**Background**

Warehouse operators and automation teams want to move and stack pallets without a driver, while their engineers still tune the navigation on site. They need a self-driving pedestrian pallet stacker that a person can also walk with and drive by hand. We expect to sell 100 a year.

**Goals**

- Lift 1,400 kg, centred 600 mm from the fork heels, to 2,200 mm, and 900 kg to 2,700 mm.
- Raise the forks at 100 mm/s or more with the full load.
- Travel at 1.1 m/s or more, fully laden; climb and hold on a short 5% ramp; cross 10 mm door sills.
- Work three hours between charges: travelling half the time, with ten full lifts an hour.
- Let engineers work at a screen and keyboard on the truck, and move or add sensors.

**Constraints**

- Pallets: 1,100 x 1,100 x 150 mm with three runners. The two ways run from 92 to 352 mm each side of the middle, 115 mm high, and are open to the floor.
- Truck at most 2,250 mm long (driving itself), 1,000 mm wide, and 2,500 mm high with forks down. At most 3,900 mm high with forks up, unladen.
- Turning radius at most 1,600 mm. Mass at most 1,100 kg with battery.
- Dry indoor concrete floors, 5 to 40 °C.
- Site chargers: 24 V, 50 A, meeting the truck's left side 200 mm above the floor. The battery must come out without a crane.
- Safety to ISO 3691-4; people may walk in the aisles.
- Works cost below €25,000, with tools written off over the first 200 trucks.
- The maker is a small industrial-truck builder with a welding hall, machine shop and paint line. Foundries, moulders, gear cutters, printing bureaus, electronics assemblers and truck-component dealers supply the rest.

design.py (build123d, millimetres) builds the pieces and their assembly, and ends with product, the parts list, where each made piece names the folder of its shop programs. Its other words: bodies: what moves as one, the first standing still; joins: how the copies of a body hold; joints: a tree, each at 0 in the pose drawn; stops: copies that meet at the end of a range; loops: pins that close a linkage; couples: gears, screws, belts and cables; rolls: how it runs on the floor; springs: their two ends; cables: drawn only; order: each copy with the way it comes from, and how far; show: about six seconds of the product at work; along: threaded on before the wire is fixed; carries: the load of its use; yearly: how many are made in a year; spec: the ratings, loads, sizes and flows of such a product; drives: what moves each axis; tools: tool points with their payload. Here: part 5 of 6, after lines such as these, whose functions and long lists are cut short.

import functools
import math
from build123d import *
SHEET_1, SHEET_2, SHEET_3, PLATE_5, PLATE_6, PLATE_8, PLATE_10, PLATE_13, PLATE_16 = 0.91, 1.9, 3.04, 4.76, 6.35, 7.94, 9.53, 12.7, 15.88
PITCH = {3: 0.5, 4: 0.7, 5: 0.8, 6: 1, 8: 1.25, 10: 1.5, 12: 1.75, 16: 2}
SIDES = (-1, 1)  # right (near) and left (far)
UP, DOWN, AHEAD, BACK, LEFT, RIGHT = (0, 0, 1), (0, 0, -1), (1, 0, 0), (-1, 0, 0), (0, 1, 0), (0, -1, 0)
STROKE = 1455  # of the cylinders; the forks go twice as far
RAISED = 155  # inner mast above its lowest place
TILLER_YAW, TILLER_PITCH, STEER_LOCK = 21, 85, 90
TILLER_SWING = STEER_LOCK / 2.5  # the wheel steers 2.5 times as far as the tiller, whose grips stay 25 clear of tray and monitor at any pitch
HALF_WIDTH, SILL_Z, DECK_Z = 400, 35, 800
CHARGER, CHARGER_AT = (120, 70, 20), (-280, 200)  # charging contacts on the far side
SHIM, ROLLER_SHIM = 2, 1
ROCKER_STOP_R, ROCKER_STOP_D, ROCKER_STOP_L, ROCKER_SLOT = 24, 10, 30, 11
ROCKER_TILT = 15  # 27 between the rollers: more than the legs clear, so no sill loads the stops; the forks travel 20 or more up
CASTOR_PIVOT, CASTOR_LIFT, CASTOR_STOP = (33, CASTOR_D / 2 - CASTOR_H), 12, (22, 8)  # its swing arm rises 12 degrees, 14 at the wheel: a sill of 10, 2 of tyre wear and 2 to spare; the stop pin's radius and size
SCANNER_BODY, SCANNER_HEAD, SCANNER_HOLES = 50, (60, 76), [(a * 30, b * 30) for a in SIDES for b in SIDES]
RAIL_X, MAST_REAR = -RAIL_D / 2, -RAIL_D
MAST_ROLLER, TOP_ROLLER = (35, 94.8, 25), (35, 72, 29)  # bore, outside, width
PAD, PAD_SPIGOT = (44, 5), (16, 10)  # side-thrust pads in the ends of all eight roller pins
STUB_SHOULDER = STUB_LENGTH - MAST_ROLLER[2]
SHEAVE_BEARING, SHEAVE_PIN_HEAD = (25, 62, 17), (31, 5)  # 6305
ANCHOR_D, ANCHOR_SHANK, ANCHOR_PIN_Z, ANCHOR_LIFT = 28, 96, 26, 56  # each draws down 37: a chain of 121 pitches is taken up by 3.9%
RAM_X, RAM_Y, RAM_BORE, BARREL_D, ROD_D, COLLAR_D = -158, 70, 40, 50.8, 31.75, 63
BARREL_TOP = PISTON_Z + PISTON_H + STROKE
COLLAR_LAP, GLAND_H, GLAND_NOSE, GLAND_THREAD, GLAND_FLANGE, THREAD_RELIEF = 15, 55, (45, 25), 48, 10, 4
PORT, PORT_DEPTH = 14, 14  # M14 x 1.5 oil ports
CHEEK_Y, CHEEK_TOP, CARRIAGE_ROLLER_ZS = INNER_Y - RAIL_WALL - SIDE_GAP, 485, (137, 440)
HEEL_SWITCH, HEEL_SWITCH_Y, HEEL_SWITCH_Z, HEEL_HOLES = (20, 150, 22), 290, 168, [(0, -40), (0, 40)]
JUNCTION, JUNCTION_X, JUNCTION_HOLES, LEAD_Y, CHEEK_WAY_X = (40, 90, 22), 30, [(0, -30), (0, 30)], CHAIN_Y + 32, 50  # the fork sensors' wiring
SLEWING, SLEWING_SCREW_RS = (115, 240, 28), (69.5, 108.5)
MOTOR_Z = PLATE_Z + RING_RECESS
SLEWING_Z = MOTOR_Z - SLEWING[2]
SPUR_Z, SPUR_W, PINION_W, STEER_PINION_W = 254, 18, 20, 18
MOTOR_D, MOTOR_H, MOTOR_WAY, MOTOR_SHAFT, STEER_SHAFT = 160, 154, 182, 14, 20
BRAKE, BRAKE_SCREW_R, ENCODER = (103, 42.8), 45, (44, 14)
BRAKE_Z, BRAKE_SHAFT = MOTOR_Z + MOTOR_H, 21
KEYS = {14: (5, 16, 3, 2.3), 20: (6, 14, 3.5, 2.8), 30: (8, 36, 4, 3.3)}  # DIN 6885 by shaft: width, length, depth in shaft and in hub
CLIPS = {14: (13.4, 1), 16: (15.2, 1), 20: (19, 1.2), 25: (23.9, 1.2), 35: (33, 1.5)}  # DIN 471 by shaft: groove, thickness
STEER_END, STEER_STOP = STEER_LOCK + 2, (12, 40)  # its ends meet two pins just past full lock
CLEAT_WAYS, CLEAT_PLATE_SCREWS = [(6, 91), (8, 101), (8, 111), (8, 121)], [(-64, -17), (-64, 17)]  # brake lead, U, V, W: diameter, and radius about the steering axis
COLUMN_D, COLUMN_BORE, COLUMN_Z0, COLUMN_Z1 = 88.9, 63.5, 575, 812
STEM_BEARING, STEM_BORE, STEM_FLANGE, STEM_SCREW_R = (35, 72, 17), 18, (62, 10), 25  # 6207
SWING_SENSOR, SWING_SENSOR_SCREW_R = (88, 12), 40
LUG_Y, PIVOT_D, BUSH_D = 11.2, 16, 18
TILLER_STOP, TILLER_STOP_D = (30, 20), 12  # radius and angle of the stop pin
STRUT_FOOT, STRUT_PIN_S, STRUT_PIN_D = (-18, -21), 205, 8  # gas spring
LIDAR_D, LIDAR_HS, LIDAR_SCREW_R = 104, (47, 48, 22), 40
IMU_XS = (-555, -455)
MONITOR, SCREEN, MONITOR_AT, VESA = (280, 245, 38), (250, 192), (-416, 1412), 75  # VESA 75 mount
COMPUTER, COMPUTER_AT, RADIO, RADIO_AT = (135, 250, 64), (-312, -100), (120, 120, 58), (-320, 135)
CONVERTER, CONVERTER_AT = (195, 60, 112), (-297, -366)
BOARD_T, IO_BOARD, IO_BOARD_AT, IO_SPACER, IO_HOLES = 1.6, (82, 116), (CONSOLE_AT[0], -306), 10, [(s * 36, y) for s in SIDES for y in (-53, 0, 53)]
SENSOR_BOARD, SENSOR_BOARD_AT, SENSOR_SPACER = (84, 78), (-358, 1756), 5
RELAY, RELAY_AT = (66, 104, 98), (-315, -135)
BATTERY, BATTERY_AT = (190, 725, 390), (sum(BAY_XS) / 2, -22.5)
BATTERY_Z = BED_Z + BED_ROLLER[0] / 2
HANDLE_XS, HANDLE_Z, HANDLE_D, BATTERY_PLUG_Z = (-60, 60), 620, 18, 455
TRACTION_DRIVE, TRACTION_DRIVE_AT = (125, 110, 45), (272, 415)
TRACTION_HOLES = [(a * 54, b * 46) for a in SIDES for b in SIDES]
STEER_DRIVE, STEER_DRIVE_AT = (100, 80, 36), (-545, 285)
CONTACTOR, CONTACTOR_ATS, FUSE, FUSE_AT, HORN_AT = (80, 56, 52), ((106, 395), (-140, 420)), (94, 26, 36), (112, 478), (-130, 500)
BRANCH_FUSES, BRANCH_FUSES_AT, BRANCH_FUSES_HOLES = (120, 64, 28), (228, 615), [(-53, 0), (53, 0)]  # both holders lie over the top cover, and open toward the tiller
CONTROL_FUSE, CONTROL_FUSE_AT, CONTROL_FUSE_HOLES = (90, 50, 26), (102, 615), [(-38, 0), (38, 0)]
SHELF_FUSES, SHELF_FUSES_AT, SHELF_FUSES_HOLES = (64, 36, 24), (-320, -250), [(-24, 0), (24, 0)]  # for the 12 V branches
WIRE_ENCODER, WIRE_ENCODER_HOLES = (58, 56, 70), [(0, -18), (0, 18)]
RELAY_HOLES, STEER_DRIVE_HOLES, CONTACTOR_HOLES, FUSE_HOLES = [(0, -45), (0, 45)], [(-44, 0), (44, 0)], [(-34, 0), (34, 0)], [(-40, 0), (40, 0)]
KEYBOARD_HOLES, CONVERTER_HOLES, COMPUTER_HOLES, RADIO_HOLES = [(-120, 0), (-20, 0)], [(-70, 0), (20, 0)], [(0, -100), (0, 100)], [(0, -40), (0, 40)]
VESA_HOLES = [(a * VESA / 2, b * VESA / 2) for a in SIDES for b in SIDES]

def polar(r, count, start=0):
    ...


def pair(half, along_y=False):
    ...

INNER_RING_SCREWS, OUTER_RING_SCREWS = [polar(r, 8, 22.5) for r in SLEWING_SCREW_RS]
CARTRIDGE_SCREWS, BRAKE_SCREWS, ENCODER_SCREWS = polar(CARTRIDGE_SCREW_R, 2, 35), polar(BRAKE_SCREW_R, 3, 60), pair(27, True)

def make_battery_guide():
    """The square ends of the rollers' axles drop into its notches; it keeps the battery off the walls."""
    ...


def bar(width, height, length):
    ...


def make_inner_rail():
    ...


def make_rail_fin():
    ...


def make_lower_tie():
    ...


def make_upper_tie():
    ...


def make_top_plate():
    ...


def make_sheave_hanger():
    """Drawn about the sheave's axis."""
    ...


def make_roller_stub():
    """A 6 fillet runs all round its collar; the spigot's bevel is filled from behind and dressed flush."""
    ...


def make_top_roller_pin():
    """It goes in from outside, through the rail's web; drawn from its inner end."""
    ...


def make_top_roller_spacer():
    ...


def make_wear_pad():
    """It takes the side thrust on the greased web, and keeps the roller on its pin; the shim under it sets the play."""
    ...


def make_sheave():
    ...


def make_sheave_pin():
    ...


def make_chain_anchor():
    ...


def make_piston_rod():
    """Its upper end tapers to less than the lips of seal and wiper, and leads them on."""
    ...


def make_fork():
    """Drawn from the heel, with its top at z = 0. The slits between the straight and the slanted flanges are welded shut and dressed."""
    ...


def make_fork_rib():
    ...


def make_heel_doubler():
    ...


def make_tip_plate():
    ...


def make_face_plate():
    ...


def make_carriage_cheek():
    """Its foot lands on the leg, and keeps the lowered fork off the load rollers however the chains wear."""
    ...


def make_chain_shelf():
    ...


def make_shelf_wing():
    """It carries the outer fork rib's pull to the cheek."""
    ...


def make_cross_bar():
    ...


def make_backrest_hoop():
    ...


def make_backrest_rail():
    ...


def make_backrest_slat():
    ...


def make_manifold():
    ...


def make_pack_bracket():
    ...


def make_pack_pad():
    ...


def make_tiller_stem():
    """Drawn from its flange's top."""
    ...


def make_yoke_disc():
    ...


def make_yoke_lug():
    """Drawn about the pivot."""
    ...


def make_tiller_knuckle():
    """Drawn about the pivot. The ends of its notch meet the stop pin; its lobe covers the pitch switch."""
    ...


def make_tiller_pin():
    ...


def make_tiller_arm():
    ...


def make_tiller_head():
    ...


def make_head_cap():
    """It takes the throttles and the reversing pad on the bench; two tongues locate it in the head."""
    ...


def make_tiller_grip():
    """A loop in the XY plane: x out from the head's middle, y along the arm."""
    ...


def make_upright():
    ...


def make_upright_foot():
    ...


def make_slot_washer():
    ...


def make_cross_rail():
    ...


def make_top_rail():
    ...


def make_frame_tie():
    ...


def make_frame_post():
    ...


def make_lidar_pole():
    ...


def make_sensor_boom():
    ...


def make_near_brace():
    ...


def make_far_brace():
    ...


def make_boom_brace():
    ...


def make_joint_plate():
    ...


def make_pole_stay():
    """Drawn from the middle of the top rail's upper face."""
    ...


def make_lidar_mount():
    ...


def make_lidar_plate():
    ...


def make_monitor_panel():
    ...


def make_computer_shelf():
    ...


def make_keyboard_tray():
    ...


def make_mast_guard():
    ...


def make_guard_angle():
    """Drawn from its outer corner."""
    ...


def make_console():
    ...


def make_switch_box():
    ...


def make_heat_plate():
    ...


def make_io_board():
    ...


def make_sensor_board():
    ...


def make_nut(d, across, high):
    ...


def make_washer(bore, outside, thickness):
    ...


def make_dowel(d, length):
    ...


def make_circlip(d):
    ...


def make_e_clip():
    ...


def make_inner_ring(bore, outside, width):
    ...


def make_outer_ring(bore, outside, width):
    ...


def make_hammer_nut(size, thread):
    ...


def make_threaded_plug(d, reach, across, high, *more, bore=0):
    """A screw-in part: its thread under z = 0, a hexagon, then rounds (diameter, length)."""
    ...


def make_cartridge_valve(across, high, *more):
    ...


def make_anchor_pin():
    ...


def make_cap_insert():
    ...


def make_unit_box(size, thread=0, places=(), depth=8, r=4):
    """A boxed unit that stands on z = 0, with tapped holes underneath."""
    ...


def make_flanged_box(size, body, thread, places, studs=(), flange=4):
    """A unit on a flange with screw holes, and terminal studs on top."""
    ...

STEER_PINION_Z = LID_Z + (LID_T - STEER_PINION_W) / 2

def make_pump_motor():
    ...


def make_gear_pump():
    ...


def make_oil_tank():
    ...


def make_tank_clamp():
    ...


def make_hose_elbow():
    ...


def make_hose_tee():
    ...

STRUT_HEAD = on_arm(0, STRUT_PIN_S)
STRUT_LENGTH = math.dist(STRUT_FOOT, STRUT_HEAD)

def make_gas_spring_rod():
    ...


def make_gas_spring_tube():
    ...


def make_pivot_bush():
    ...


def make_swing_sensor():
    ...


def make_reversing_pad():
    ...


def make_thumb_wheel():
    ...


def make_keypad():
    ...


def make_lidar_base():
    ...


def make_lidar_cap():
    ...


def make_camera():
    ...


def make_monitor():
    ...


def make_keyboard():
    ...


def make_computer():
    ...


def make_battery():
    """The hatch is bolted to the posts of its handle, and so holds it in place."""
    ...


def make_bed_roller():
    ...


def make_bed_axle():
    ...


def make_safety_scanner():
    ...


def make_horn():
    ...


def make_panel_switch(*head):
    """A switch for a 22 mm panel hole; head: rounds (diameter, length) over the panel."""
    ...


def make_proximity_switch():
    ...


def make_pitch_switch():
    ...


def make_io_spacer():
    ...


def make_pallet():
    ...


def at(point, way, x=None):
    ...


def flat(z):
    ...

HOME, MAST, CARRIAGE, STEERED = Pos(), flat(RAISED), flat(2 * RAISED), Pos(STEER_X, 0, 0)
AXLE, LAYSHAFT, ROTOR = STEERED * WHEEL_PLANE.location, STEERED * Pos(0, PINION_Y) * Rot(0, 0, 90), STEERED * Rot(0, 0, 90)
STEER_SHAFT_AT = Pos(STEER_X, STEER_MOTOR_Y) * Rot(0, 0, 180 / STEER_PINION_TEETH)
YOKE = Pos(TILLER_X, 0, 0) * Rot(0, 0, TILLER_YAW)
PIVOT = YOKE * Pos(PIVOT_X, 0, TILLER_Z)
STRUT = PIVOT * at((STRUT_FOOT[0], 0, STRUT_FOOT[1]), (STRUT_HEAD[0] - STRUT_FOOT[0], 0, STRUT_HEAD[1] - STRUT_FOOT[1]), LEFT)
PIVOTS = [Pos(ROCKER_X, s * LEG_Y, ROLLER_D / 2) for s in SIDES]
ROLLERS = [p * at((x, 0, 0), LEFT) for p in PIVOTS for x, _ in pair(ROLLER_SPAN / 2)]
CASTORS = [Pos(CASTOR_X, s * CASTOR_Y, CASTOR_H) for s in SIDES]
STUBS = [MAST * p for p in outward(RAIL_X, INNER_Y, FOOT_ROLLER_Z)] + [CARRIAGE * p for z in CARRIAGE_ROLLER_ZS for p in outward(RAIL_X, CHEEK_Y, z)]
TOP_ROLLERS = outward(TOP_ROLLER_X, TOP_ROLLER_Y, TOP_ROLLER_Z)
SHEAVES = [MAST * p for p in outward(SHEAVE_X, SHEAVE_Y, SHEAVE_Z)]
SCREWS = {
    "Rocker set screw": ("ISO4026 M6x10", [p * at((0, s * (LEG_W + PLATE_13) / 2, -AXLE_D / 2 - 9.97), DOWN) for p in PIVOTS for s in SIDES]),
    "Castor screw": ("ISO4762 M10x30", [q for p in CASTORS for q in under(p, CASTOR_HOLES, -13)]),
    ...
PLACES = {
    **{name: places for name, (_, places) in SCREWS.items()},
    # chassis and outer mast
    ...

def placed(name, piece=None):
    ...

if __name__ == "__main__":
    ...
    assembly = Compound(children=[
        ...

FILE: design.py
        *placed("Piston rod", make_piston_rod()),  # Piston rod
        *placed("Burst valve", make_threaded_plug(PORT, 11, 19, 10, (18, 24), bore=6)),  # Burst valve
        *placed("Hose tee", make_hose_tee()),  # Hose tee
        *placed("Manifold", make_manifold()),  # Manifold
        *placed("Pack pad", make_pack_pad()),  # Pack pad
        *placed("Pack bracket", make_pack_bracket()),  # Pack bracket
        *placed("Pressure sensor", make_threaded_plug(10, 9, 19, 8, (19, 28), (12, 12))),  # Pressure sensor
        *placed("Pump motor", make_pump_motor()),  # Pump motor
        *placed("Gear pump", make_gear_pump()),  # Gear pump
        *placed("Oil tank", make_oil_tank()),  # Oil tank
        *placed("Tank clamp", make_tank_clamp()),  # Tank clamp
        *placed("Check valve", make_cartridge_valve(22, 10, (16, 8))),  # Check valve
        *placed("Relief valve", make_cartridge_valve(19, 12, (12, 16))),  # Relief valve
        *placed("Lowering valve", make_cartridge_valve(22, 10, (36, 40), (14, 8))),  # Lowering valve
        *placed("Hose elbow", make_hose_elbow()),  # Hose elbow
        *placed("Inner rail", make_inner_rail()),  # Inner rail
        *placed("Rail fin", make_rail_fin()),  # Rail fin
        *placed("Lower tie", make_lower_tie()),  # Lower tie
        *placed("Upper tie", make_upper_tie()),  # Upper tie
        *placed("Top plate", make_top_plate()),  # Top plate
        *placed("Sheave hanger", make_sheave_hanger()),  # Sheave hanger
        *placed("Roller stub", make_roller_stub()),  # Roller stub
        *placed("Mast roller inner ring", make_inner_ring(*MAST_ROLLER)),  # Mast roller inner ring
        *placed("Mast roller outer ring", make_outer_ring(*MAST_ROLLER)),  # Mast roller outer ring
        *placed("Top roller pin", make_top_roller_pin()),  # Top roller pin
        *placed("Top roller inner ring", make_inner_ring(*TOP_ROLLER)),  # Top roller inner ring
        *placed("Top roller outer ring", make_outer_ring(*TOP_ROLLER)),  # Top roller outer ring
        *placed("Top roller spacer", make_top_roller_spacer()),  # Top roller spacer
        *placed("Wear pad", make_wear_pad()),  # Wear pad
        *placed("Pad shim", make_washer(PAD_SPIGOT[0] + 0.5, PAD[0], SHIM)),  # Pad shim
        *placed("Sheave", make_sheave()),  # Sheave
        *placed("Sheave bearing inner ring", make_inner_ring(*SHEAVE_BEARING)),  # Sheave bearing inner ring
        *placed("Sheave bearing outer ring", make_outer_ring(*SHEAVE_BEARING)),  # Sheave bearing outer ring
        *placed("Sheave shim", make_washer(SHEAVE_BEARING[0], 35, SHIM)),  # Sheave shim
        *placed("Sheave pin", make_sheave_pin()),  # Sheave pin
        *placed("Sheave circlip", make_circlip(SHEAVE_BEARING[0])),  # Sheave circlip
        *placed("Chain anchor", make_chain_anchor()),  # Chain anchor
        *placed("Anchor pin", make_anchor_pin()),  # Anchor pin
        *placed("Anchor circlip", make_e_clip()),  # Anchor circlip
        *placed("Anchor nut", make_nut(16, 24, 14.8)),  # Anchor nut
        *placed("Limit switch", make_proximity_switch()),  # Limit switch
        *placed("Wire encoder", make_unit_box(WIRE_ENCODER, 5, WIRE_ENCODER_HOLES, 12)),  # Wire encoder
        *placed("Wire eye", make_threaded_plug(5, 8, 8, 4, (6, 14))),  # Wire eye
        *placed("Face plate", make_face_plate()),  # Face plate
        *placed("Fork", make_fork()),  # Fork
        *placed("Fork rib", make_fork_rib()),  # Fork rib
        *placed("Heel doubler", make_heel_doubler()),  # Heel doubler
        *placed("Tip plate", make_tip_plate()),  # Tip plate
        *placed("Tip sensor", make_proximity_switch()),  # Tip sensor
        *placed("Carriage cheek", make_carriage_cheek()),  # Carriage cheek
        *placed("Chain shelf", make_chain_shelf()),  # Chain shelf
        *placed("Shelf wing", make_shelf_wing()),  # Shelf wing
        *placed("Cross bar", make_cross_bar()),  # Cross bar
        *placed("Backrest hoop", make_backrest_hoop()),  # Backrest hoop
        *placed("Backrest rail", make_backrest_rail()),  # Backrest rail
        *placed("Backrest slat", make_backrest_slat()),  # Backrest slat
        *placed("Heel switch", make_unit_box(HEEL_SWITCH, 6, HEEL_HOLES, 12)),  # Heel switch
        *placed("Junction box", make_flanged_box(JUNCTION, (38, 46), 5, JUNCTION_HOLES)),  # Junction box
        *placed("Pallet", make_pallet()),  # Pallet
        *placed("Stem bearing inner ring", make_inner_ring(*STEM_BEARING)),  # Stem bearing inner ring
        *placed("Stem bearing outer ring", make_outer_ring(*STEM_BEARING)),  # Stem bearing outer ring
        *placed("Tiller stem", make_tiller_stem()),  # Tiller stem
        *placed("Stem circlip", make_circlip(STEM_BEARING[0])),  # Stem circlip
        *placed("Swing sensor", make_swing_sensor()),  # Swing sensor
        *placed("Swing sensor ring", make_washer(STEM_BEARING[0] + 0.05, 42, SWING_SENSOR[1] - 2)),  # Swing sensor ring
        *placed("Yoke disc", make_yoke_disc()),  # Yoke disc
        *placed("Yoke lug", make_yoke_lug()),  # Yoke lug
        *placed("Pivot bush", make_pivot_bush()),  # Pivot bush
        *placed("Pitch switch", make_pitch_switch()),  # Pitch switch
        *placed("Pitch switch nut", make_nut(8, 13, 4)),  # Pitch switch nut
        *placed("Tiller stop", make_dowel(TILLER_STOP_D, 60)),  # Tiller stop
        *placed("Strut foot pin", make_dowel(STRUT_PIN_D, 45)),  # Strut foot pin
        *placed("Strut head pin", make_dowel(STRUT_PIN_D, 50)),  # Strut head pin
        *placed("Gas spring rod", make_gas_spring_rod()),  # Gas spring rod
        *placed("Gas spring tube", make_gas_spring_tube()),  # Gas spring tube
        *placed("Tiller knuckle", make_tiller_knuckle()),  # Tiller knuckle
        *placed("Tiller pin", make_tiller_pin()),  # Tiller pin
        *placed("Tiller circlip", make_circlip(PIVOT_D)),  # Tiller circlip
        *placed("Tiller arm", make_tiller_arm()),  # Tiller arm
        *placed("Tiller head", make_tiller_head()),  # Tiller head
        *placed("Head cap", make_head_cap()),  # Head cap
        *placed("Cap insert", make_cap_insert()),  # Cap insert
        *placed("Tiller grip", make_tiller_grip()),  # Tiller grip
        *placed("Grip washer", make_washer(6.4, 12, 1.6)),  # Grip washer
        *placed("Reversing pad", make_reversing_pad()),  # Reversing pad
        *placed("Thumb wheel", make_thumb_wheel()),  # Thumb wheel
        *placed("Reversing pad nut", make_nut(30, 36, 5)),  # Reversing pad nut
        *placed("Thumb wheel nut", make_nut(16, 19, 3)),  # Thumb wheel nut
        *placed("Keypad", make_keypad()),  # Keypad
        *placed("Battery", make_battery()),  # Battery
        *placed("Battery guide", make_battery_guide()),  # Battery guide
        *placed("Bed roller", make_bed_roller()),  # Bed roller
        *placed("Bed axle", make_bed_axle()),  # Bed axle
        *placed("Heat plate", make_heat_plate()),  # Heat plate
        *placed("Traction drive", make_flanged_box(TRACTION_DRIVE, (92, 106), 6, TRACTION_HOLES, [(x, 36) for x in range(-32, 33, 16)])),  # Traction drive

        *placed("Steering drive", make_flanged_box(STEER_DRIVE, (74, 76), 5, STEER_DRIVE_HOLES)),  # Steering drive
        *placed("Contactor", make_flanged_box(CONTACTOR, (54, 52), 5, CONTACTOR_HOLES, pair(12))),  # Contactor
        *placed("Main fuse", make_flanged_box(FUSE, (66, 22), 5, FUSE_HOLES, pair(22))),  # Main fuse
        *placed("Control fuse", make_flanged_box(CONTROL_FUSE, (62, 46), 5, CONTROL_FUSE_HOLES)),  # Control fuse
        *placed("Branch fuses", make_flanged_box(BRANCH_FUSES, (92, 60), 5, BRANCH_FUSES_HOLES)),  # Branch fuses
        *placed("Horn", make_horn()),  # Horn
        *placed("Charging contacts", make_flanged_box(CHARGER, (82, 66), 6, pair(50), pair(22))),  # Charging contacts
        *placed("Safety relay", make_flanged_box(RELAY, (62, 76), 5, RELAY_HOLES)),  # Safety relay
        *placed("Safety scanner", make_safety_scanner()),  # Safety scanner
        *placed("IO spacer", make_io_spacer()),  # IO spacer
        *placed("IO board", make_io_board()),  # IO board
        *placed("Console", make_console()),  # Console
        *placed("Switch box", make_switch_box()),  # Switch box
        *placed("Stop button", make_panel_switch((29.5, 11), (22, 9), (40, 16))),  # Stop button
        *placed("Key switch", make_panel_switch((29.5, 11), (18, 9))),  # Key switch
        *placed("Mode switch", make_panel_switch((29.5, 11), (18, 9))),  # Mode switch
        *placed("Reset button", make_panel_switch((29.5, 11), (22, 3))),  # Reset button
        *placed("Switch ring", make_washer(22, 30, 7)),  # Switch ring
        *placed("Upright", make_upright()),  # Upright
        *placed("Upright foot", make_upright_foot()),  # Upright foot
        *placed("Slot washer", make_slot_washer()),  # Slot washer
        *placed("Cross rail", make_cross_rail()),  # Cross rail
        *placed("Top rail", make_top_rail()),  # Top rail
        *placed("Frame tie", make_frame_tie()),  # Frame tie
        *placed("Frame post", make_frame_post()),  # Frame post
        *placed("Joint plate", make_joint_plate()),  # Joint plate
        *placed("Near brace", make_near_brace()),  # Near brace
        *placed("Far brace", make_far_brace()),  # Far brace
        *placed("Sensor boom", make_sensor_boom()),  # Sensor boom
        *placed("Boom brace", make_boom_brace()),  # Boom brace
        *placed("Lidar pole", make_lidar_pole()),  # Lidar pole
        *placed("Pole washer", make_washer(5.3, 15, 2)),  # Pole washer
        *placed("Pole stay", make_pole_stay()),  # Pole stay
        *placed("Hammer nut", make_hammer_nut(30, 6)),  # Hammer nut
        *placed("Small hammer nut", make_hammer_nut(20, 5)),  # Small hammer nut
        *placed("Board hammer nut", make_hammer_nut(20, 3)),  # Board hammer nut
        *placed("Sensor board spacer", make_washer(3.2, 8, SENSOR_SPACER)),  # Sensor board spacer
        *placed("Sensor board", make_sensor_board()),  # Sensor board
        *placed("Lidar mount", make_lidar_mount()),  # Lidar mount
        *placed("Lidar plate", make_lidar_plate()),  # Lidar plate
        *placed("Lidar base", make_lidar_base()),  # Lidar base
        *placed("Lidar window", make_washer(LIDAR_D - 10, LIDAR_D - 2, LIDAR_HS[1])),  # Lidar window
        *placed("Lidar cap", make_lidar_cap()),  # Lidar cap
        *placed("Camera", make_camera()),  # Camera
        *placed("Inertial unit", make_flanged_box((IMU_XS[1] - IMU_XS[0] + 16, 24, 12), (80, 22), 5, pair((IMU_XS[1] - IMU_XS[0]) / 2), flange=SHEET_3)),  # Inertial unit
        *placed("Monitor panel", make_monitor_panel()),  # Monitor panel
        *placed("Monitor", make_monitor()),  # Monitor
        *placed("Monitor screen", bar(*SCREEN, 2)),  # Monitor screen
        *placed("Computer shelf", make_computer_shelf()),  # Computer shelf
        *placed("Computer", make_computer()),  # Computer
        *placed("Radio", make_unit_box(RADIO, 4, RADIO_HOLES)),  # Radio
        *placed("Shelf fuses", make_unit_box(SHELF_FUSES, 4, SHELF_FUSES_HOLES)),  # Shelf fuses
        *placed("Keyboard tray", make_keyboard_tray()),  # Keyboard tray
        *placed("Keyboard", make_keyboard()),  # Keyboard
        *placed("Converter", make_unit_box(CONVERTER, 4, CONVERTER_HOLES)),  # Converter
        *placed("Converter lamp", make_dowel(16, 5)),  # Converter lamp
        *placed("Mast guard", make_mast_guard()),  # Mast guard
        *placed("Guard angle", make_guard_angle()),  # Guard angle
        *placed("Guard nut", make_nut(6, 10, 7)),  # Guard nut
        *placed("Rocker set screw"),  # Rocker set screw
        *placed("Castor screw"),  # Castor screw
        *placed("Wheel bolt"),  # Wheel bolt
        *placed("Shaft end bolt"),  # Shaft end bolt
        *placed("Cartridge screw"),  # Cartridge screw
        *placed("Case cover screw"),  # Case cover screw
        *placed("Lid screw"),  # Lid screw
        *placed("Home screw"),  # Home screw
        *placed("Inner ring screw"),  # Inner ring screw
        *placed("Outer ring screw"),  # Outer ring screw
        *placed("Brake screw"),  # Brake screw
        *placed("Encoder screw"),  # Encoder screw
        *placed("Cleat plate screw"),  # Cleat plate screw
        *placed("Cleat screw"),  # Cleat screw
        *placed("Steering motor screw"),  # Steering motor screw
        *placed("Piston screw"),  # Piston screw
        *placed("Rod screw"),  # Rod screw
        *placed("Cylinder bolt"),  # Cylinder bolt
        *placed("Top roller screw"),  # Top roller screw
        *placed("Pump screw"),  # Pump screw
        *placed("Pump motor screw"),  # Pump motor screw
        *placed("Pack screw"),  # Pack screw
        *placed("Manifold screw"),  # Manifold screw
        *placed("Tee screw"),  # Tee screw
        *placed("Wire encoder screw"),  # Wire encoder screw
        *placed("Heel switch screw"),  # Heel switch screw
        *placed("Junction screw"),  # Junction screw
        *placed("Yoke screw"),  # Yoke screw
        *placed("Swing sensor screw"),  # Swing sensor screw
        *placed("Grip screw"),  # Grip screw
        *placed("Cap screw"),  # Cap screw
        *placed("Traction drive screw"),  # Traction drive screw
        *placed("Wall unit screw"),  # Wall unit screw
        *placed("Steering drive screw"),  # Steering drive screw
        *placed("Horn screw"),  # Horn screw
        *placed("Scanner screw"),  # Scanner screw
        *placed("Charger screw"),  # Charger screw
        *placed("Relay screw"),  # Relay screw
        *placed("IO board screw"),  # IO board screw
        *placed("Console screw"),  # Console screw
        *placed("Upright screw"),  # Upright screw
        *placed("Foot screw"),  # Foot screw
        *placed("Rail screw"),  # Rail screw
        *placed("Tie screw"),  # Tie screw
        *placed("Post screw"),  # Post screw
        *placed("Tray screw"),  # Tray screw
        *placed("Slot screw"),  # Slot screw
        *placed("Small slot screw"),  # Small slot screw
        *placed("Sensor board screw"),  # Sensor board screw
        *placed("Pole screw"),  # Pole screw
        *placed("Mount screw"),  # Mount screw
        *placed("Lidar screw"),  # Lidar screw
        *placed("Camera screw"),  # Camera screw
        *placed("Monitor screw"),  # Monitor screw
        *placed("Shelf screw"),  # Shelf screw
        *placed("Converter screw"),  # Converter screw
        *placed("Keyboard screw"),  # Keyboard screw
        *placed("Guard screw"),  # Guard screw
        *placed("Angle screw"),  # Angle screw
        *placed("Battery bolt"),  # Battery bolt
        *placed("Battery stop"),  # Battery stop
        *placed("Hatch screw"),  # Hatch screw
        *placed("Cover screw"),  # Cover screw
        *placed("Hood screw"),  # Hood screw
    ])


# ================================================================ the product
BLACK, ALLOY = "#1e2120 paint", "#d4d6d2 paint"
S235, S355, C45, GEAR_STEEL = "mild steel S235", "structural steel S355", "steel C45", "case-hardening steel 16MnCr5"
SHEET_ALLOY, PROFILE_ALLOY = "aluminium 5052-H32", "aluminium 6063-T6"


def made(material, finish, *names, **more):
    return {name: {"folder": name.lower().replace(" ", "_"), "material": material, "finish": finish, **more} for name in names}


def bought(what, material, finish, grams, *threads, **more):
    return {"bought": what, "material": material, "finish": finish, "grams": grams, **({"threads": [t for some in threads for t in some]} if threads else {}), **more}


def threads(d, points, z0, z1, pitch=None, male=False):
    return [{"male": male, "d": d, "pitch": pitch or PITCH[d], "from": [x, y, z0], "to": [x, y, z1]} for x, y in points]


def stud(d, pitch, z0, z1):
    return threads(d, [(0, 0)], z0, z1, pitch, True)


def unit(what, material, finish, **grams):
    """The parts of one bought unit, each with its grams."""
    return {name.replace("_", " "): bought(what, material, finish, g) for name, g in grams.items()}


def circlip(d):
    return bought(f"shaft circlip DIN 471 {d} x {CLIPS[d][1]}", "spring steel", "blackened steel", round(d * d / 250, 1), flexible=True)


def hard_dowel(d, length):
    return bought(f"hardened dowel pin {d} m6 x {length}, steel, ISO 8734", "hardened steel, 60 HRC", "ground steel", round(d * d * length / 162, 1))


def key(d):
    width, length = KEYS[d][:2]
    return bought(f"parallel key DIN6885 A {width} x {min(width, 7)} x {length}, steel C45", C45, "steel", round(width * width * length / 140, 1))


BEARING, STEEL = ("bearing steel 100Cr6", "ground steel"), ("steel", "zinc steel")
MOTOR = "AC traction motor 24 V 1.5 kW, 2800 rpm, with bearings and shaft seal"
STEERING_MOTOR = "steering gear motor 24 V 165 W, planetary reducer 60:1, 30 N m, with encoder"
SLEWING_RING = "four-point ball slewing bearing 115 x 240 x 28, sealed"
BEVEL_SET = "spiral bevel reducer set, 6 and 45 teeth, module 3, lapped"
CASTOR = "sprung stabiliser swivel castor, 115 x 55 polyurethane, 500 kg, with swing arm and two springs of 40 N/mm (wire 3.5, 6 active coils, ends ground, free length 62)"
WHEEL = "drive wheel 230 x 75, polyurethane on cast iron, 5 bolts"
LIDAR = "16-line lidar 12 V 10 W, Ethernet, IP67"
BRAKE_UNIT, ENCODER_UNIT = "spring-applied brake 12 N m, 24 V 25 W, bore 14", "magnetic incremental encoder 1024 lines, 5 V, with its magnet on an M5 stem"
SWING_UNIT, MONITOR_UNIT, CONVERTER_UNIT = "hollow-shaft angle sensor 5 V, bore 35", "monitor 12.1 inch, 12 V 15 W, VESA 75", "isolated converter 24 V to 12 V, 300 W, with remote on input, switch and lamp"

PIECES = {
    **made(S235, BLACK, "Skirt", "Near panel", "Far panel", "Rear wall", "Bulkhead", "Deck", "Battery hatch", "Battery guide", "Hood post", "Cover bracket", "Tie band", "Tip plate", "Console"),
    **made(S235, BLACK, "Backrest hoop", "Backrest rail", "Backrest slat", "Tiller arm", "Tiller knuckle", "Yoke disc", "Yoke lug", "Shelf gusset", "Pack bracket", "Switch box", "Castor web", "Scanner shelf"),
    **made(S355, BLACK, "Base plate", "Drive plate", "Castor shelf", "Leg", "Mast foot", "Leg cheek", "Leg nose", "Rocker", "Near outer rail", "Far outer rail", "Anchor shelf", "Tiller column", "Column web"),
    **made(S355, BLACK, "Inner rail", "Rail fin", "Lower tie", "Upper tie", "Top plate", "Sheave hanger", "Roller stub", "Fork", "Fork rib", "Heel doubler", "Face plate", "Carriage cheek", "Chain shelf", "Shelf wing", "Cross bar"),
    **made(S355, BLACK, "Cylinder base", "Cylinder barrel", "Case cover"),
    **made(S355, BLACK, "Cylinder collar", threads=threads(GLAND_THREAD, [(0, 0)], GLAND_H, GLAND_NOSE[1] + THREAD_RELIEF, 1.5)),
    **made("cast iron", "blackened steel", "Cylinder gland", threads=stud(GLAND_THREAD, 1.5, GLAND_NOSE[1] + 8, GLAND_H - THREAD_RELIEF)),
    **made(C45, "blackened steel", "Piston", "Roller axle", "Rocker pin", "Top roller spacer", "Sheave", "Sheave pin", "End washer", "Pinion cartridge", "Pinion spacer", "Tiller stem", "Tiller pin", "Steering gear"),
    **made(C45, "blackened steel", "Chain anchor", threads=stud(16, 2, -4, -ANCHOR_SHANK)),
    **made("alloy steel 42CrMo4", "blackened steel", "Wheel shaft", "Top roller pin"),
    **made(GEAR_STEEL, "steel", "Spur wheel", "Motor pinion", "Steering pinion"),
    **made("hardened shaft steel", "blackened steel", "Piston rod"),
    **made("cast iron", BLACK, "Gear case"),
    **made("steel DC01", "steel", "Cover shim", "Cartridge shim"),
    **made(S355, "zinc steel", "Slot washer"),
    **made(S235, "zinc steel", "Castor shim", "Steering cam", "Cleat plate"),
    **made("aluminium 6061-T6", "#2a2c2e paint", "Manifold", "Lidar mount"),
    **made("acetal (POM)", "white plastic", "Wear pad"),
    **made("rubber NBR", "black rubber", "Case gasket", "Pack pad"),
    **made("ABS", "#1e2120 plastic", "Rear hood", "Top cover"),
    **made("PA12", "#1e2120 plastic", "Tiller head", "Head cap", "Tiller grip"),
    **made("PC", "#83867c plastic", "Mast guard"),
    **made(PROFILE_ALLOY, "aluminium", "Upright", "Cross rail", "Top rail", "Frame tie", "Frame post", "Lidar pole", "Sensor boom"),
    **made(SHEET_ALLOY, "aluminium", "Near brace", "Far brace", "Boom brace", "Joint plate", "Pole stay", "Upright foot", "Lidar plate", "Computer shelf", "Guard angle", "Heat plate", "Rating plate"),
    **made(SHEET_ALLOY, "#83867a paint", "Monitor panel"),
    **made(SHEET_ALLOY, "#c9c7ba paint", "Keyboard tray"),
    **made("FR4", "green", "IO board", "Sensor board"),
    **{name: {"bought": standard} for name, (standard, _) in SCREWS.items()},
    **{name: {"bought": standard} for name, standard in {
        "Case dowel": "ISO2338 8x24", "Tiller stop": "ISO2338 12x60", "Strut foot pin": "ISO2338 8x45", "Strut head pin": "ISO2338 8x50",
        "Anchor nut": "ISO4032 M16", "Switch nut": "ISO4035 M12x1", "Pitch switch nut": "ISO4035 M8x1", "Guard nut": "ISO7040 M6", "Cap insert": "INSERT M4x8", "Cable gland": "GLAND M12",
        "Grip washer": "ISO7089 M6", "Cover O-ring": "ORING 135x3", "Gland O-ring": "ORING 40x3"}.items()},
    **unit("ball bearing 6204-2RS, 20 x 47 x 14", *BEARING, Roller_bearing_inner_ring=40, Roller_bearing_outer_ring=66),
    **unit("ball bearing 6305-2RS, 25 x 62 x 17", *BEARING, Sheave_bearing_inner_ring=90, Sheave_bearing_outer_ring=145),
    **unit("ball bearing 6207-2RS, 35 x 72 x 17", *BEARING, Stem_bearing_inner_ring=110, Stem_bearing_outer_ring=180),
    **unit("mast roller bearing 35 x 94.8 x 25, sealed", *BEARING, Mast_roller_inner_ring=330, Mast_roller_outer_ring=760),
    **unit("track roller bearing NUTR35, 35 x 72 x 29, sealed", *BEARING, Top_roller_inner_ring=200, Top_roller_outer_ring=430),
    **unit("taper roller bearing 30206, 30 x 62 x 17.25", *BEARING, Shaft_bearing_cup=80, Shaft_bearing_cone=150),
    **unit("taper roller bearing 30204, 20 x 47 x 15.25", *BEARING, Pinion_bearing_cup=40, Pinion_bearing_cone=80),
    **unit("gas spring with eyes 8/18, stroke 50, length 294, 600 N", "steel", BLACK, Gas_spring_tube=190, Gas_spring_rod=70),
    **unit(CASTOR, *STEEL, Castor_plate=2200, Castor_fork=1500, Castor_arm=750),
    "Castor spring": bought(CASTOR, "spring steel", "zinc steel", 35),
    "Castor wheel": bought(CASTOR, "polyurethane", "#2b2b2b plastic", 1500),
    "Load roller": bought("load roller 80 x 70, polyurethane on steel, seats for 6204", "steel", "#2b2b2b plastic", 960),
    "Wheel centre": bought(WHEEL, "cast iron", BLACK, 4800),
    "Wheel tyre": bought(WHEEL, "polyurethane", "#2b2b2b plastic", 1200),
    "Crown wheel": bought(BEVEL_SET, GEAR_STEEL, "steel", 1600),
    "Bevel pinion": bought(BEVEL_SET, GEAR_STEEL, "steel", 280, stud(17, 1, SPUR_Z + SPUR_W - 1, SPUR_Z + SPUR_W + 10)),
    "Slewing inner ring": bought(SLEWING_RING, *BEARING, 2800),
    "Slewing outer ring": bought(SLEWING_RING, *BEARING, 4000, threads(8, OUTER_RING_SCREWS, SLEWING[2], 0)),
    "Traction stator": bought(MOTOR, "steel", BLACK, 11500, threads(8, INNER_RING_SCREWS, 0, 19), threads(5, BRAKE_SCREWS + CLEAT_PLATE_SCREWS, MOTOR_H, MOTOR_H - 12)),
    "Traction rotor": bought(MOTOR, "steel", "steel", 5200, threads(5, [(0, 0)], MOTOR_H + BRAKE_SHAFT, MOTOR_H + BRAKE_SHAFT - 10)),
    "Brake body": bought(BRAKE_UNIT, *STEEL, 1360, threads(3, ENCODER_SCREWS, BRAKE[1], BRAKE[1] - 8)),
    "Brake disc": bought(BRAKE_UNIT, "steel", "blackened steel", 144),
    "Encoder body": bought(ENCODER_UNIT, "PA6", "black plastic", 25),
    "Encoder disc": bought(ENCODER_UNIT, "aluminium", "aluminium", 18, stud(5, 0.8, 0, -8)),
    **unit(SWING_UNIT, "PA6", "black plastic", Swing_sensor=80, Swing_sensor_ring=15),
    "Steering motor": bought(STEERING_MOTOR, "steel", BLACK, 3900),
    "Steering output": bought(STEERING_MOTOR, "steel", "steel", 300),
    "Crown key": key(30), "Spur key": key(20), "Steering key": key(20), "Motor key": key(14),
    "Motor circlip": circlip(14), "Tiller circlip": circlip(16), "Steering circlip": circlip(20), "Sheave circlip": circlip(25), "Stem circlip": circlip(35),
    "Rocker stop": hard_dowel(ROCKER_STOP_D, ROCKER_STOP_L), "Steering stop": hard_dowel(*STEER_STOP),
    "Roller shim": bought("spacer ring 20 x 26 x 1, steel", *STEEL, 1.7),
    "Pad shim": bought("shim pack 16.5 x 44 x 2, steel, in steps of 0.25, chosen to leave 0.3 of play", *STEEL, 20),
    "Anchor pin": bought("hardened connecting pin for leaf chain BL534, 5.94 x 32, headed", "steel", "blackened steel", 8),
    "Anchor circlip": {"bought": "DIN6799 5"},
    "Sheave shim": bought("support ring 25 x 35 x 2, steel, DIN 988", *STEEL, 7),
    "Crown shim": bought("shim ring 30 x 42 x 2, steel, DIN 988, chosen to set the backlash", *STEEL, 10.6),
    "Pinion shim": bought("shim ring 20 x 28 x 1, steel, DIN 988, chosen to set the preload", *STEEL, 2.4),
    "Pinion nut": bought("self-locking shaft nut GUK M17x1, 28 x 7.4", *STEEL, 19, threads(17, [(0, 0)], 0, 7.4, 1)),
    "Cable cleat": bought("split cable clamp, 4 ways for 6 to 8, polyamide with rubber liners, for two M5", "PA6", "black plastic", 18),
    "Cover washer": bought("wide washer 6.4 x 18 x 1.6, black", "steel", "blackened steel", 2.8),
    "Small grommet": bought("open grommet for a 24 hole", "rubber EPDM", "black rubber", 2),
    "Deep grommet": bought("open grommet for a 24 hole in 16 plate", "rubber EPDM", "black rubber", 4),
    "Oval grommet": bought("oval grommet for a 70 x 36 slot", "rubber EPDM", "black rubber", 5),
    "Pole washer": bought("thick washer DIN 7349, 5.3 x 15 x 2", *STEEL, 2.4),
    "Pivot bush": bought("flanged plain bush 16 x 18 x 12, flange 24, bronze", "sintered bronze", "bronze", 7),
    "Shaft seal": bought("rotary shaft seal 40 x 52 x 7, type A, nbr", "rubber NBR", "black rubber", 14),
    "Rod seal": bought("rod U-cup seal 31.75 x 39.75 x 7, polyurethane, 400 bar", "TPU", "blue rubber", 4),
    "Rod wiper": bought("rod wiper seal 31.75 x 39.75 x 5, polyurethane", "TPU", "blue rubber", 2),
    "Wear ring": bought("piston guide strip 9.7 x 1.5, cut with a gap, for bore 40", "PTFE", "brown plastic", 4, flexible=True),
    "Oil plug": bought("screw plug M10x1 with sealing ring", *STEEL, 10, stud(10, 1, 0, -8)),
    "Breather plug": bought("breather plug M10x1 with baffle and sealing ring", *STEEL, 12, stud(10, 1, 0, -8)),
    "Bleed plug": bought("taper plug DIN 906 M8x1, self-sealing", *STEEL, 2.5, stud(8, 1, 0, -8)),
    "Burst valve": bought("hose-burst valve M14x1.5 with sealing ring and hose end DN6", *STEEL, 70, stud(PORT, 1.5, 0, -11)),
    "Check valve": bought("cartridge check valve M14x1.5 with sealing rings, 20 l/min", *STEEL, 60, stud(PORT, 1.5, 0, -12)),
    "Relief valve": bought("cartridge relief valve M14x1.5 with sealing rings, 230 bar", *STEEL, 70, stud(PORT, 1.5, 0, -12)),
    "Lowering valve": bought("solenoid lowering valve M14x1.5 with sealing rings and flow regulator, 24 V 20 W", "steel", BLACK, 320, stud(PORT, 1.5, 0, -12)),
    "Hose elbow": bought("swivel hose elbow M14x1.5 with sealing ring, DN6", *STEEL, 90, stud(PORT, 1.5, 0, -12)),
    "Pressure sensor": bought("pressure sensor M10x1 with sealing ring, 250 bar, 24 V, CAN", "stainless steel 304", "steel", 70, stud(10, 1, 0, -9)),
    "Hose tee": bought("hose tee DN6 with tapped foot", *STEEL, 330, threads(6, [(22, 0)], 0, 10)),
    "Pump motor": bought("DC pump motor 24 V 3 kW, 15% duty, 2800 rpm", "steel", "#111213 paint", 8600),
    "Gear pump": bought("gear pump 2.1 cm3, 250 bar, with tank flange, seals and strainer", "aluminium", "aluminium", 1100),
    "Oil tank": bought("power pack tank 3.5 l, neck 100, with breather cap", "HDPE", "#d9cdb2 plastic", 380),
    "Tank clamp": bought("worm-drive hose clamp 100 to 120", "stainless steel 304", "blackened steel", 35),
    "Battery": bought(
        "sealed gel lead battery 24 V, 160 Ah in 5 h (200 Ah in 20 h), in a steel case with handle and plug", "steel", BLACK, 150000,
        [{**t, "from": [x, HALF_WIDTH - BATTERY_AT[1], HANDLE_Z - BATTERY_Z], "to": [x, HALF_WIDTH - BATTERY_AT[1] - 20, HANDLE_Z - BATTERY_Z]} for x in HANDLE_XS for t in threads(10, [(0, 0)], 0, 0)]),
    **unit("conveyor roller 25 x 186, steel, on ball bearings, axle 10 with square ends, 100 kg", *STEEL, Bed_roller=220, Bed_axle=130),
    "Traction drive": bought("AC motor controller 24 V 200 A, CAN, with enable, travel and mode inputs and low-side brake and contactor outputs", "aluminium", "black plastic", 900),
    "Steering drive": bought("steering controller 24 V 30 A, CAN, with enable input", "aluminium", "black plastic", 350),
    "Contactor": bought("sealed contactor 400 A, 24 V 12 W coil, with mirror contact", "PA6", "black plastic", 520),
    "Main fuse": bought("fuse 400 A in its holder", "PA6", "black plastic", 150),
    "Branch fuses": bought("covered holder with three bolt-down fuses, 200 A, 200 A and 30 A", "PA6", "black plastic", 200),
    "Control fuse": bought("covered holder with a bolt-down fuse of 60 A and two blade fuses, 20 A and 10 A, and a minus bar", "PA6", "black plastic", 90),
    "Shelf fuses": bought("covered holder with four blade fuses, 7.5 A, 3 A, 3 A and 2 A, and a minus bar", "PA6", "black plastic", 55, threads(4, SHELF_FUSES_HOLES, 0, 8)),
    "Horn": bought("disc horn 24 V 1.5 A", "steel", BLACK, 190),
    "Charging contacts": bought("charging contact plate, 2 poles, 50 A, with blocking diode", "PA6", "black plastic", 260),
    "Safety relay": bought("configurable two-channel safety relay 24 V, PL d, 12 inputs and an encoder input, 3 contacts of 6 A, 4 signal outputs, with monitored reset, in a housing", "PC", "black plastic", 420),
    "Safety scanner": bought("safety laser scanner 24 V 5 W, type 3, PL d, 270 degrees, 3 m protective field, switched fields, 2 OSSD", "aluminium", "black plastic", 800, threads(5, SCANNER_HOLES, 0, 8)),
    "Stop button": bought("emergency stop button 22 mm, 40 mm head, twist release, 2 NC", "PA6", "red plastic", 60, stud(22, 1.5, 0, -20)),
    "Key switch": bought("panel key switch 22 mm, 2 positions, 1 NO", "PA6", "black plastic", 55, stud(22, 1.5, 0, -20)),
    "Mode switch": bought("panel key switch 22 mm, 2 positions for manual and automatic, 1 NO and 1 NC", "PA6", "black plastic", 60, stud(22, 1.5, 0, -20)),
    "Reset button": bought("panel push button 22 mm, 1 NO", "PA6", "blue plastic", 40, stud(22, 1.5, 0, -20)),
    "Switch ring": bought("fixing ring M22x1.5 of a panel switch", "PA6", "black plastic", 3, threads(22, [(0, 0)], 0, 7, 1.5)),
    **{name: bought(what, "brass", "nickel", 30, stud(12, 1, 0, 40)) for name, what in {
        "Home switch": "inductive switch M12x1, flush, 4 mm range, 24 V", "Limit switch": "inductive switch M12x1, 4 mm range, 24 V, three-wire PNP", "Tip sensor": "infrared reflex sensor M12x1, 24 V"}.items()},
    "Pitch switch": bought("inductive switch M8x1, 2 mm range, 24 V", "brass", "nickel", 8, stud(8, 1, 0, 20)),
    "Heel switch": bought("pallet contact switch strip 150, 24 V", "aluminium", "aluminium", 120, threads(6, HEEL_HOLES, 0, 12)),
    "Junction box": bought("sensor junction box, 4 ports, 24 V", "PA6", "black plastic", 90),
    "Wire encoder": bought("draw-wire encoder 2 m with a 1.7 m extension wire, 24 V, CAN", "aluminium", "black plastic", 420, threads(5, WIRE_ENCODER_HOLES, 0, 12)),
    "Wire eye": bought("wire terminal with M5 stud", *STEEL, 5, stud(5, 0.8, 0, -8)),
    "Reversing pad": bought("emergency reversing switch with pad, 24 V", "PA6", "#5a2c24 plastic", 50, stud(30, 1.5, 0, -14)),
    "Reversing pad nut": bought("panel nut M30x1.5", "PA6", "black plastic", 2.5, threads(30, [(0, 0)], 0, 5, 1.5)),
    "Thumb wheel": bought("butterfly throttle with Hall sensor, 5 V", "PA6", "#3a3c3c plastic", 25, stud(16, 1, 0, -20)),
    "Thumb wheel nut": bought("panel nut M16x1", "brass", "nickel", 2.8, threads(16, [(0, 0)], 0, 3, 1)),
    "Keypad": bought("sealed keypad, 3 keys, 24 V", "PC", "#3a3c3c plastic", 15),
    "IO spacer": bought("hexagon standoff M3 x 10, male-female, brass", "brass", "brass", 2, stud(3, 0.5, 0, -6), threads(3, [(0, 0)], IO_SPACER, IO_SPACER - 7)),
    "Sensor board spacer": bought("spacer sleeve 3.2 x 8 x 5, nylon", "PA6", "white plastic", 0.3),
    "Hammer nut": bought("hammer nut for profile 30, slot 8, M6, steel", *STEEL, 3.2, threads(6, [(0, 0)], 1.6, -4.2)),
    "Small hammer nut": bought("hammer nut for profile 20, slot 6, M5, steel", *STEEL, 1, threads(5, [(0, 0)], 1.3, -3.1)),
    "Board hammer nut": bought("hammer nut for profile 20, slot 6, M3, steel", *STEEL, 1.2, threads(3, [(0, 0)], 1.3, -3.1)),
    "Lidar base": bought(LIDAR, "aluminium", ALLOY, 750, threads(4, polar(LIDAR_SCREW_R, 4, 45), 0, 9)),
    "Lidar window": bought(LIDAR, "PC", "#24587a plastic", 160),
    "Lidar cap": bought(LIDAR, "aluminium", ALLOY, 130),
    "Camera": bought("stereo camera, USB, 5 V 2 W", "aluminium", "black plastic", 70),
    "Inertial unit": bought("inertial measurement unit, 5 V, serial", "aluminium", "black plastic", 45),
    "Monitor": bought(MONITOR_UNIT, "ABS", "black plastic", 1500, threads(4, VESA_HOLES, 0, 8)),
    "Monitor screen": bought(MONITOR_UNIT, "glass", "#f2f6fa plastic", 400),
    "Computer": bought("fanless industrial computer 12 V 60 W, CAN, Ethernet", "aluminium", "#3c3a44 paint", 2400, threads(4, COMPUTER_HOLES, 0, 8)),
    "Radio": bought("wireless bridge and Ethernet switch 12 V 8 W", "aluminium", "#3c3a44 paint", 550, threads(4, RADIO_HOLES, 0, 8)),
    "Keyboard": bought("compact panel keyboard with brass inserts, USB", "ABS", "#d8d6ca plastic", 400, threads(4, KEYBOARD_HOLES, 0, 9)),
    "Converter": bought(CONVERTER_UNIT, "aluminium", "black plastic", 1400, threads(4, CONVERTER_HOLES, 0, 8)),
    "Converter lamp": bought(CONVERTER_UNIT, "PC", "#5060ff plastic", 2),
    "Pallet": bought("plastic pallet 1100 x 1100 x 150, three runners", "HDPE", "#27409a plastic", 14000, prop=True),
}


# ---------------------------------------------------------------- bodies, joins and joints
def nth(name, *numbers):
    return [f"{name}-{k}" for k in numbers]


def every(*names):
    return [copy for name in names for copy in nth(name, *range(1, len(PLACES[name]) + 1))]


def share(k, of, *names):
    """The k-th share of the copies of each piece, where there are so many like sets."""
    return [copy for name in names for n in [len(PLACES[name]) // of] for copy in every(name)[(k - 1) * n : k * n]]


def spot(place, point=(0, 0, 0)):
    return [round(v, 3) for v in (place * Pos(*point)).position]


def heading(place, way=UP):
    return [round(v, 5) for v in (place * Pos(*way)).position - place.position]


TWO, FOUR, SIX = (1, 2), (1, 2, 3, 4), range(1, 7)
STUB_SET, ANCHOR_SET = ("Roller stub", "Mast roller inner ring"), ("Chain anchor", "Anchor pin", "Anchor circlip", "Anchor nut")
PAD_SET = ("Wear pad", "Pad shim")
BODIES = {
    "chassis": ["Base plate-1"],
    "drive unit": every("Gear case", "Case gasket", "Case dowel", "Case cover", "Cover shim", "Cover O-ring", "Breather plug", "Oil plug", "Shaft seal", "Shaft bearing cup", "Pinion cartridge", "Cartridge shim", "Pinion bearing cup", "Steering gear")
    + every("Slewing inner ring", "Traction stator", "Brake body", "Encoder body", "Cartridge screw", "Case cover screw", "Lid screw", "Home screw", "Steering cam", "Inner ring screw", "Brake screw", "Encoder screw")
    + every("Cleat plate", "Cleat plate screw") + share(2, 2, "Cable cleat", "Cleat screw"),
    "drive wheel": every("Wheel shaft", "Shaft bearing cone", "Crown shim", "Crown key", "Crown wheel", "Shaft end bolt", "Wheel centre", "Wheel tyre", "Wheel bolt") + ["End washer-1"],
    "pinion shaft": every("Bevel pinion", "Pinion bearing cone", "Pinion spacer", "Pinion shim", "Spur key", "Spur wheel", "Pinion nut"),
    "traction rotor": every("Traction rotor", "Motor key", "Motor pinion", "Motor circlip", "Brake disc", "Encoder disc"),
    "steering pinion": every("Steering output", "Steering key", "Steering pinion", "Steering circlip"),
    "inner mast": every("Inner rail", "Rail fin", "Lower tie", "Upper tie", "Top plate", "Sheave hanger", "Sheave pin", "Sheave circlip", "Sheave shim", "Sheave bearing inner ring")
    + every("Piston", "Wear ring", "Piston rod", "Piston screw", "Rod screw", "Wire eye") + share(1, 3, *STUB_SET) + share(1, 4, *PAD_SET),
    "carriage": every("Face plate", "Fork", "Fork rib", "Heel doubler", "Tip plate", "Tip sensor", "Carriage cheek", "Chain shelf", "Shelf wing", "Cross bar", "Backrest hoop", "Backrest rail", "Backrest slat", "Heel switch", "Heel switch screw", "Junction box", "Junction screw", "Pallet")
    + share(2, 3, *STUB_SET) + share(3, 3, *STUB_SET) + share(2, 4, *PAD_SET) + share(3, 4, *PAD_SET) + share(2, 2, *ANCHOR_SET) + nth("Switch nut", 4, 5) + nth("Deep grommet", 3, 4) + ["Cable gland-2"],
    **{f"sheave {k}": share(k, 2, "Sheave", "Sheave bearing outer ring") for k in TWO},
    **{f"mast roller {k}": nth("Mast roller outer ring", k) for k in SIX},
    **{f"top roller {k}": nth("Top roller outer ring", k) for k in TWO},
    **{f"rocker {k}": share(k, 2, "Rocker", "Roller axle", "Roller bearing inner ring", "Roller shim") for k in TWO},
    **{f"load roller {k}": share(k, 4, "Load roller", "Roller bearing outer ring") for k in FOUR},
    **{f"castor {k}": share(k, 2, "Castor fork", "Castor spring") for k in TWO},
    **{f"castor arm {k}": nth("Castor arm", k) for k in TWO},
    **{f"castor wheel {k}": nth("Castor wheel", k) for k in TWO},
    **{f"bed roller {k}": nth("Bed roller", k) for k in SIX},
    "tiller yoke": every("Tiller stem", "Stem circlip", "Stem bearing inner ring", "Swing sensor ring", "Yoke disc", "Yoke lug", "Yoke screw", "Pivot bush", "Tiller stop", "Strut foot pin", "Pitch switch", "Pitch switch nut"),
    "tiller": every("Tiller knuckle", "Tiller pin", "Tiller circlip", "Tiller arm", "Tiller head", "Head cap", "Cap insert", "Cap screw", "Tiller grip", "Grip washer", "Grip screw", "Reversing pad", "Reversing pad nut", "Thumb wheel", "Thumb wheel nut", "Keypad", "Strut head pin"),
    "gas spring rod": ["Gas spring rod-1"],
    "gas spring tube": ["Gas spring tube-1"],
}


def joined(how, one, *others):
    return [[one, other, how] for some in others for other in ([some] if isinstance(some, str) else some)]


def paired(how, holders, held):
    """Each holder with its share of what it holds."""
    return [[holders[k * len(holders) // len(held)], copy, how] for k, copy in enumerate(held)]


PANELS, OUTER_RAILS = ["Near panel-1", "Far panel-1"], ["Near outer rail-1", "Far outer rail-1"]
JOINS = [
    *joined("weld", "Base plate-1", every("Leg", "Mast foot", "Bulkhead"), PANELS, OUTER_RAILS),
    *[join for held in ("Mast foot", "Leg cheek") for join in paired("weld", every("Leg"), every(held))],
    *paired("weld", every("Leg nose"), every("Leg cheek")),
    *[join for holders in (every("Leg"), every("Mast foot"), PANELS) for join in paired("weld", holders, OUTER_RAILS)],
    *[join for wall in every("Bulkhead", "Rear wall", "Drive plate", "Deck", "Skirt") for join in joined("weld", wall, PANELS)],
    *[join for plate in every("Drive plate", "Deck") for join in joined("weld", plate, every("Bulkhead", "Rear wall"))],
    *joined("weld", "Skirt-1", every("Castor shelf", "Scanner shelf")),
    *[join for holders in (PANELS, every("Castor web")) for join in paired("weld", holders, every("Castor shelf"))],
    *joined("weld", "Drive plate-1", every("Castor web", "Hood post", "Battery guide")),
    *paired("weld", every("Rear wall", "Bulkhead"), every("Battery guide")),
    *joined("weld", "Rear wall-1", every("Cover bracket", "Column web")),
    *joined("weld", "Column web-1", every("Tiller column")),
    *joined("weld", "Tie band-1", OUTER_RAILS, every("Anchor shelf", "Shelf gusset")),
    *joined("weld", "Anchor shelf-1", every("Shelf gusset")),
    *[join for tie in every("Lower tie", "Top plate") for join in joined("weld", tie, every("Inner rail"))],
    *joined("weld", "Top plate-1", every("Upper tie", "Sheave hanger")),
    *joined("weld", "Upper tie-1", nth("Sheave hanger", 1, 2)),
    *paired("weld", every("Inner rail"), every("Rail fin")),
    *paired("weld", every("Inner rail") + 2 * every("Carriage cheek"), every("Roller stub")),
    *joined("weld", "Face plate-1", every("Fork", "Fork rib", "Heel doubler", "Carriage cheek", "Chain shelf", "Shelf wing")),
    *paired("weld", every("Fork rib"), every("Heel doubler")),
    *[join for holders in (every("Carriage cheek"), nth("Fork rib", 1, 4)) for join in paired("weld", holders, every("Shelf wing"))],
    *[join for held in ("Fork rib", "Heel doubler", "Tip plate") for join in paired("weld", every("Fork"), every(held))],
    *[join for tie in every("Chain shelf", "Cross bar") for join in joined("weld", tie, every("Carriage cheek"))],
    *joined("weld", "Backrest hoop-1", every("Backrest rail", "Backrest slat", "Shelf wing")),
    *joined("weld", "Chain shelf-1", every("Backrest slat")),
    *[join for held in ("Cylinder base", "Cylinder collar") for join in paired("weld", every("Cylinder barrel"), every(held))],
    *joined("weld", "Yoke disc-1", every("Yoke lug")),
    *joined("weld", "Tiller arm-1", every("Tiller knuckle")),
    *[[rocker, axle, "press"] for k in TWO for rocker in share(k, 2, "Rocker") for axle in share(k, 2, "Roller axle")],
    *paired("press", every("Leg cheek"), every("Rocker stop")),
    *joined("press", "Drive plate-1", every("Steering stop")),
    *paired("press", every("Load roller"), every("Roller bearing outer ring")),
    *paired("press", every("Sheave"), every("Sheave bearing outer ring")),
    *paired("press", every("Roller stub", "Top roller pin"), every("Wear pad")),
    *joined("press", "Gear case-1", every("Case dowel", "Shaft seal"), "Shaft bearing cup-1"),
    *joined("press", "Case cover-1", "Shaft bearing cup-2"),
    *joined("press", "Pinion cartridge-1", every("Pinion bearing cup")),
    *joined("press", "Wheel shaft-1", every("Shaft bearing cone")),
    *joined("press", "Bevel pinion-1", every("Pinion bearing cone")),
    *joined("press", "Tiller column-1", every("Stem bearing outer ring")),
    *joined("glue", "Tiller stem-1", every("Swing sensor ring")),
    *paired("press", every("Yoke lug"), every("Pivot bush")),
    *[join for lug in every("Yoke lug") for join in joined("press", lug, every("Tiller stop", "Strut foot pin"))],
    *joined("press", "Tiller arm-1", every("Strut head pin")),
    *joined("glue", "Tiller head-1", every("Keypad")),
    *joined("glue", "Near outer rail-1", every("Rating plate")),
    *joined("press", "Oil tank-1", every("Gear pump")),  # pushed over the flange's O-ring and held by the clamp
    *joined("clamp", "Oil tank-1", every("Tank clamp")),
    *joined("rests", "Pallet-1", every("Fork")),
]


def hinge(name, base, place, moves=None, **more):
    return {"name": name, "type": "hinge", "on": base, "moves": moves or name, "at": spot(place), "axis": heading(place), **more}


def slide(name, base, moves, place, low, high):
    return {"name": name, "type": "slide", "on": base, "moves": moves, "at": spot(place), "axis": heading(place), "range": [low, high]}


SIDEWAYS = at((0, 0, 0), LEFT)
SWING = [-TILLER_SWING - TILLER_YAW, TILLER_SWING - TILLER_YAW]
LOWERED_STRUT = Vector(*STRUT_HEAD).rotate(Axis.Z, TILLER_PITCH) - Vector(*STRUT_FOOT)

JOINTS = [
    hinge("steering", "chassis", STEERED * flat(SLEWING_Z), "drive unit", range=[-STEER_END, STEER_END]),
    hinge("traction", "drive unit", AXLE, "drive wheel"),
    hinge("pinion shaft", "drive unit", LAYSHAFT * flat(SPUR_Z)),
    hinge("traction rotor", "drive unit", ROTOR * flat(MOTOR_Z)),
    hinge("steering pinion", "chassis", STEER_SHAFT_AT * flat(STEER_PINION_Z)),
    slide("lift", "chassis", "inner mast", Pos(RAM_X, 0, BARREL_TOP), -RAISED, STROKE - RAISED),
    slide("carriage", "inner mast", "carriage", CARRIAGE * Pos(RAIL_X, 0, sum(CARRIAGE_ROLLER_ZS) / 2), -RAISED, STROKE - RAISED),
    *[hinge(f"sheave {k}", "inner mast", SHEAVES[k - 1], axis=LEFT) for k in TWO],
    *[hinge(f"mast roller {k}", "inner mast" if k in TWO else "carriage", STUBS[k - 1] * flat(STUB_SHOULDER)) for k in SIX],
    *[hinge(f"top roller {k}", "chassis", TOP_ROLLERS[k - 1]) for k in TWO],
    *[hinge(f"rocker {k}", "chassis", PIVOTS[k - 1] * SIDEWAYS, range=[-ROCKER_TILT, ROCKER_TILT], holds_by="load") for k in TWO],
    *[hinge(f"load roller {k}", f"rocker {(k + 1) // 2}", ROLLERS[k - 1]) for k in FOUR],
    *[hinge(f"castor {k}", "chassis", CASTORS[k - 1]) for k in TWO],
    *[hinge(f"castor arm {k}", f"castor {k}", CASTORS[k - 1] * at((CASTOR_PIVOT[0], 0, CASTOR_PIVOT[1]), LEFT), range=[0, CASTOR_LIFT]) for k in TWO],
    *[hinge(f"castor wheel {k}", f"castor arm {k}", PLACES["Castor wheel"][k - 1]) for k in TWO],
    *[hinge(f"bed roller {k}", "chassis", PLACES["Bed roller"][k - 1]) for k in SIX],
    hinge("tiller swing", "chassis", YOKE * flat(COLUMN_Z1), "tiller yoke", range=SWING, holds_by="hand"),
    hinge("tiller pitch", "tiller yoke", PIVOT * at((0, 0, 0), RIGHT), "tiller", range=[0, TILLER_PITCH], holds_by=every("Gas spring tube", "Gas spring rod")),  # the gas spring returns it upright
    hinge("gas spring foot", "tiller yoke", STRUT * at((0, 0, 0), BACK), "gas spring rod", range=[-2, TILLER_PITCH]),
    slide("gas spring", "gas spring rod", "gas spring tube", STRUT, LOWERED_STRUT.length - STRUT_LENGTH - 1, 2),
]
STOPS = [
    *[{"joint": "steering", "at": side * STEER_END, "between": ["Steering cam-1", f"Steering stop-{k}"]} for k, side in zip(TWO, SIDES)],
    {"joint": "lift", "at": -RAISED, "between": ["Piston-1", "Cylinder base-1"]},
    *[{"joint": "lift", "at": -RAISED, "between": [f"Carriage cheek-{k}", f"Leg-{k}"]} for k in TWO],
    {"joint": "lift", "at": STROKE - RAISED, "between": ["Piston-1", "Cylinder gland-1"]},
    *[{"joint": f"rocker {k}", "at": side * ROCKER_TILT, "between": [f"Rocker-{2 * k}", f"Rocker stop-{2 * k}"]} for k in TWO for side in SIDES],
    *[{"joint": f"castor arm {k}", "at": end, "between": [f"Castor arm-{k}", f"Castor fork-{k}"]} for k in TWO for end in (0, CASTOR_LIFT)],
    *[{"joint": "tiller swing", "at": end, "between": ["Yoke disc-1", "Column web-1"]} for end in SWING],
    *[{"joint": "tiller pitch", "at": end, "between": ["Tiller knuckle-1", "Tiller stop-1"]} for end in (0, TILLER_PITCH)],
]
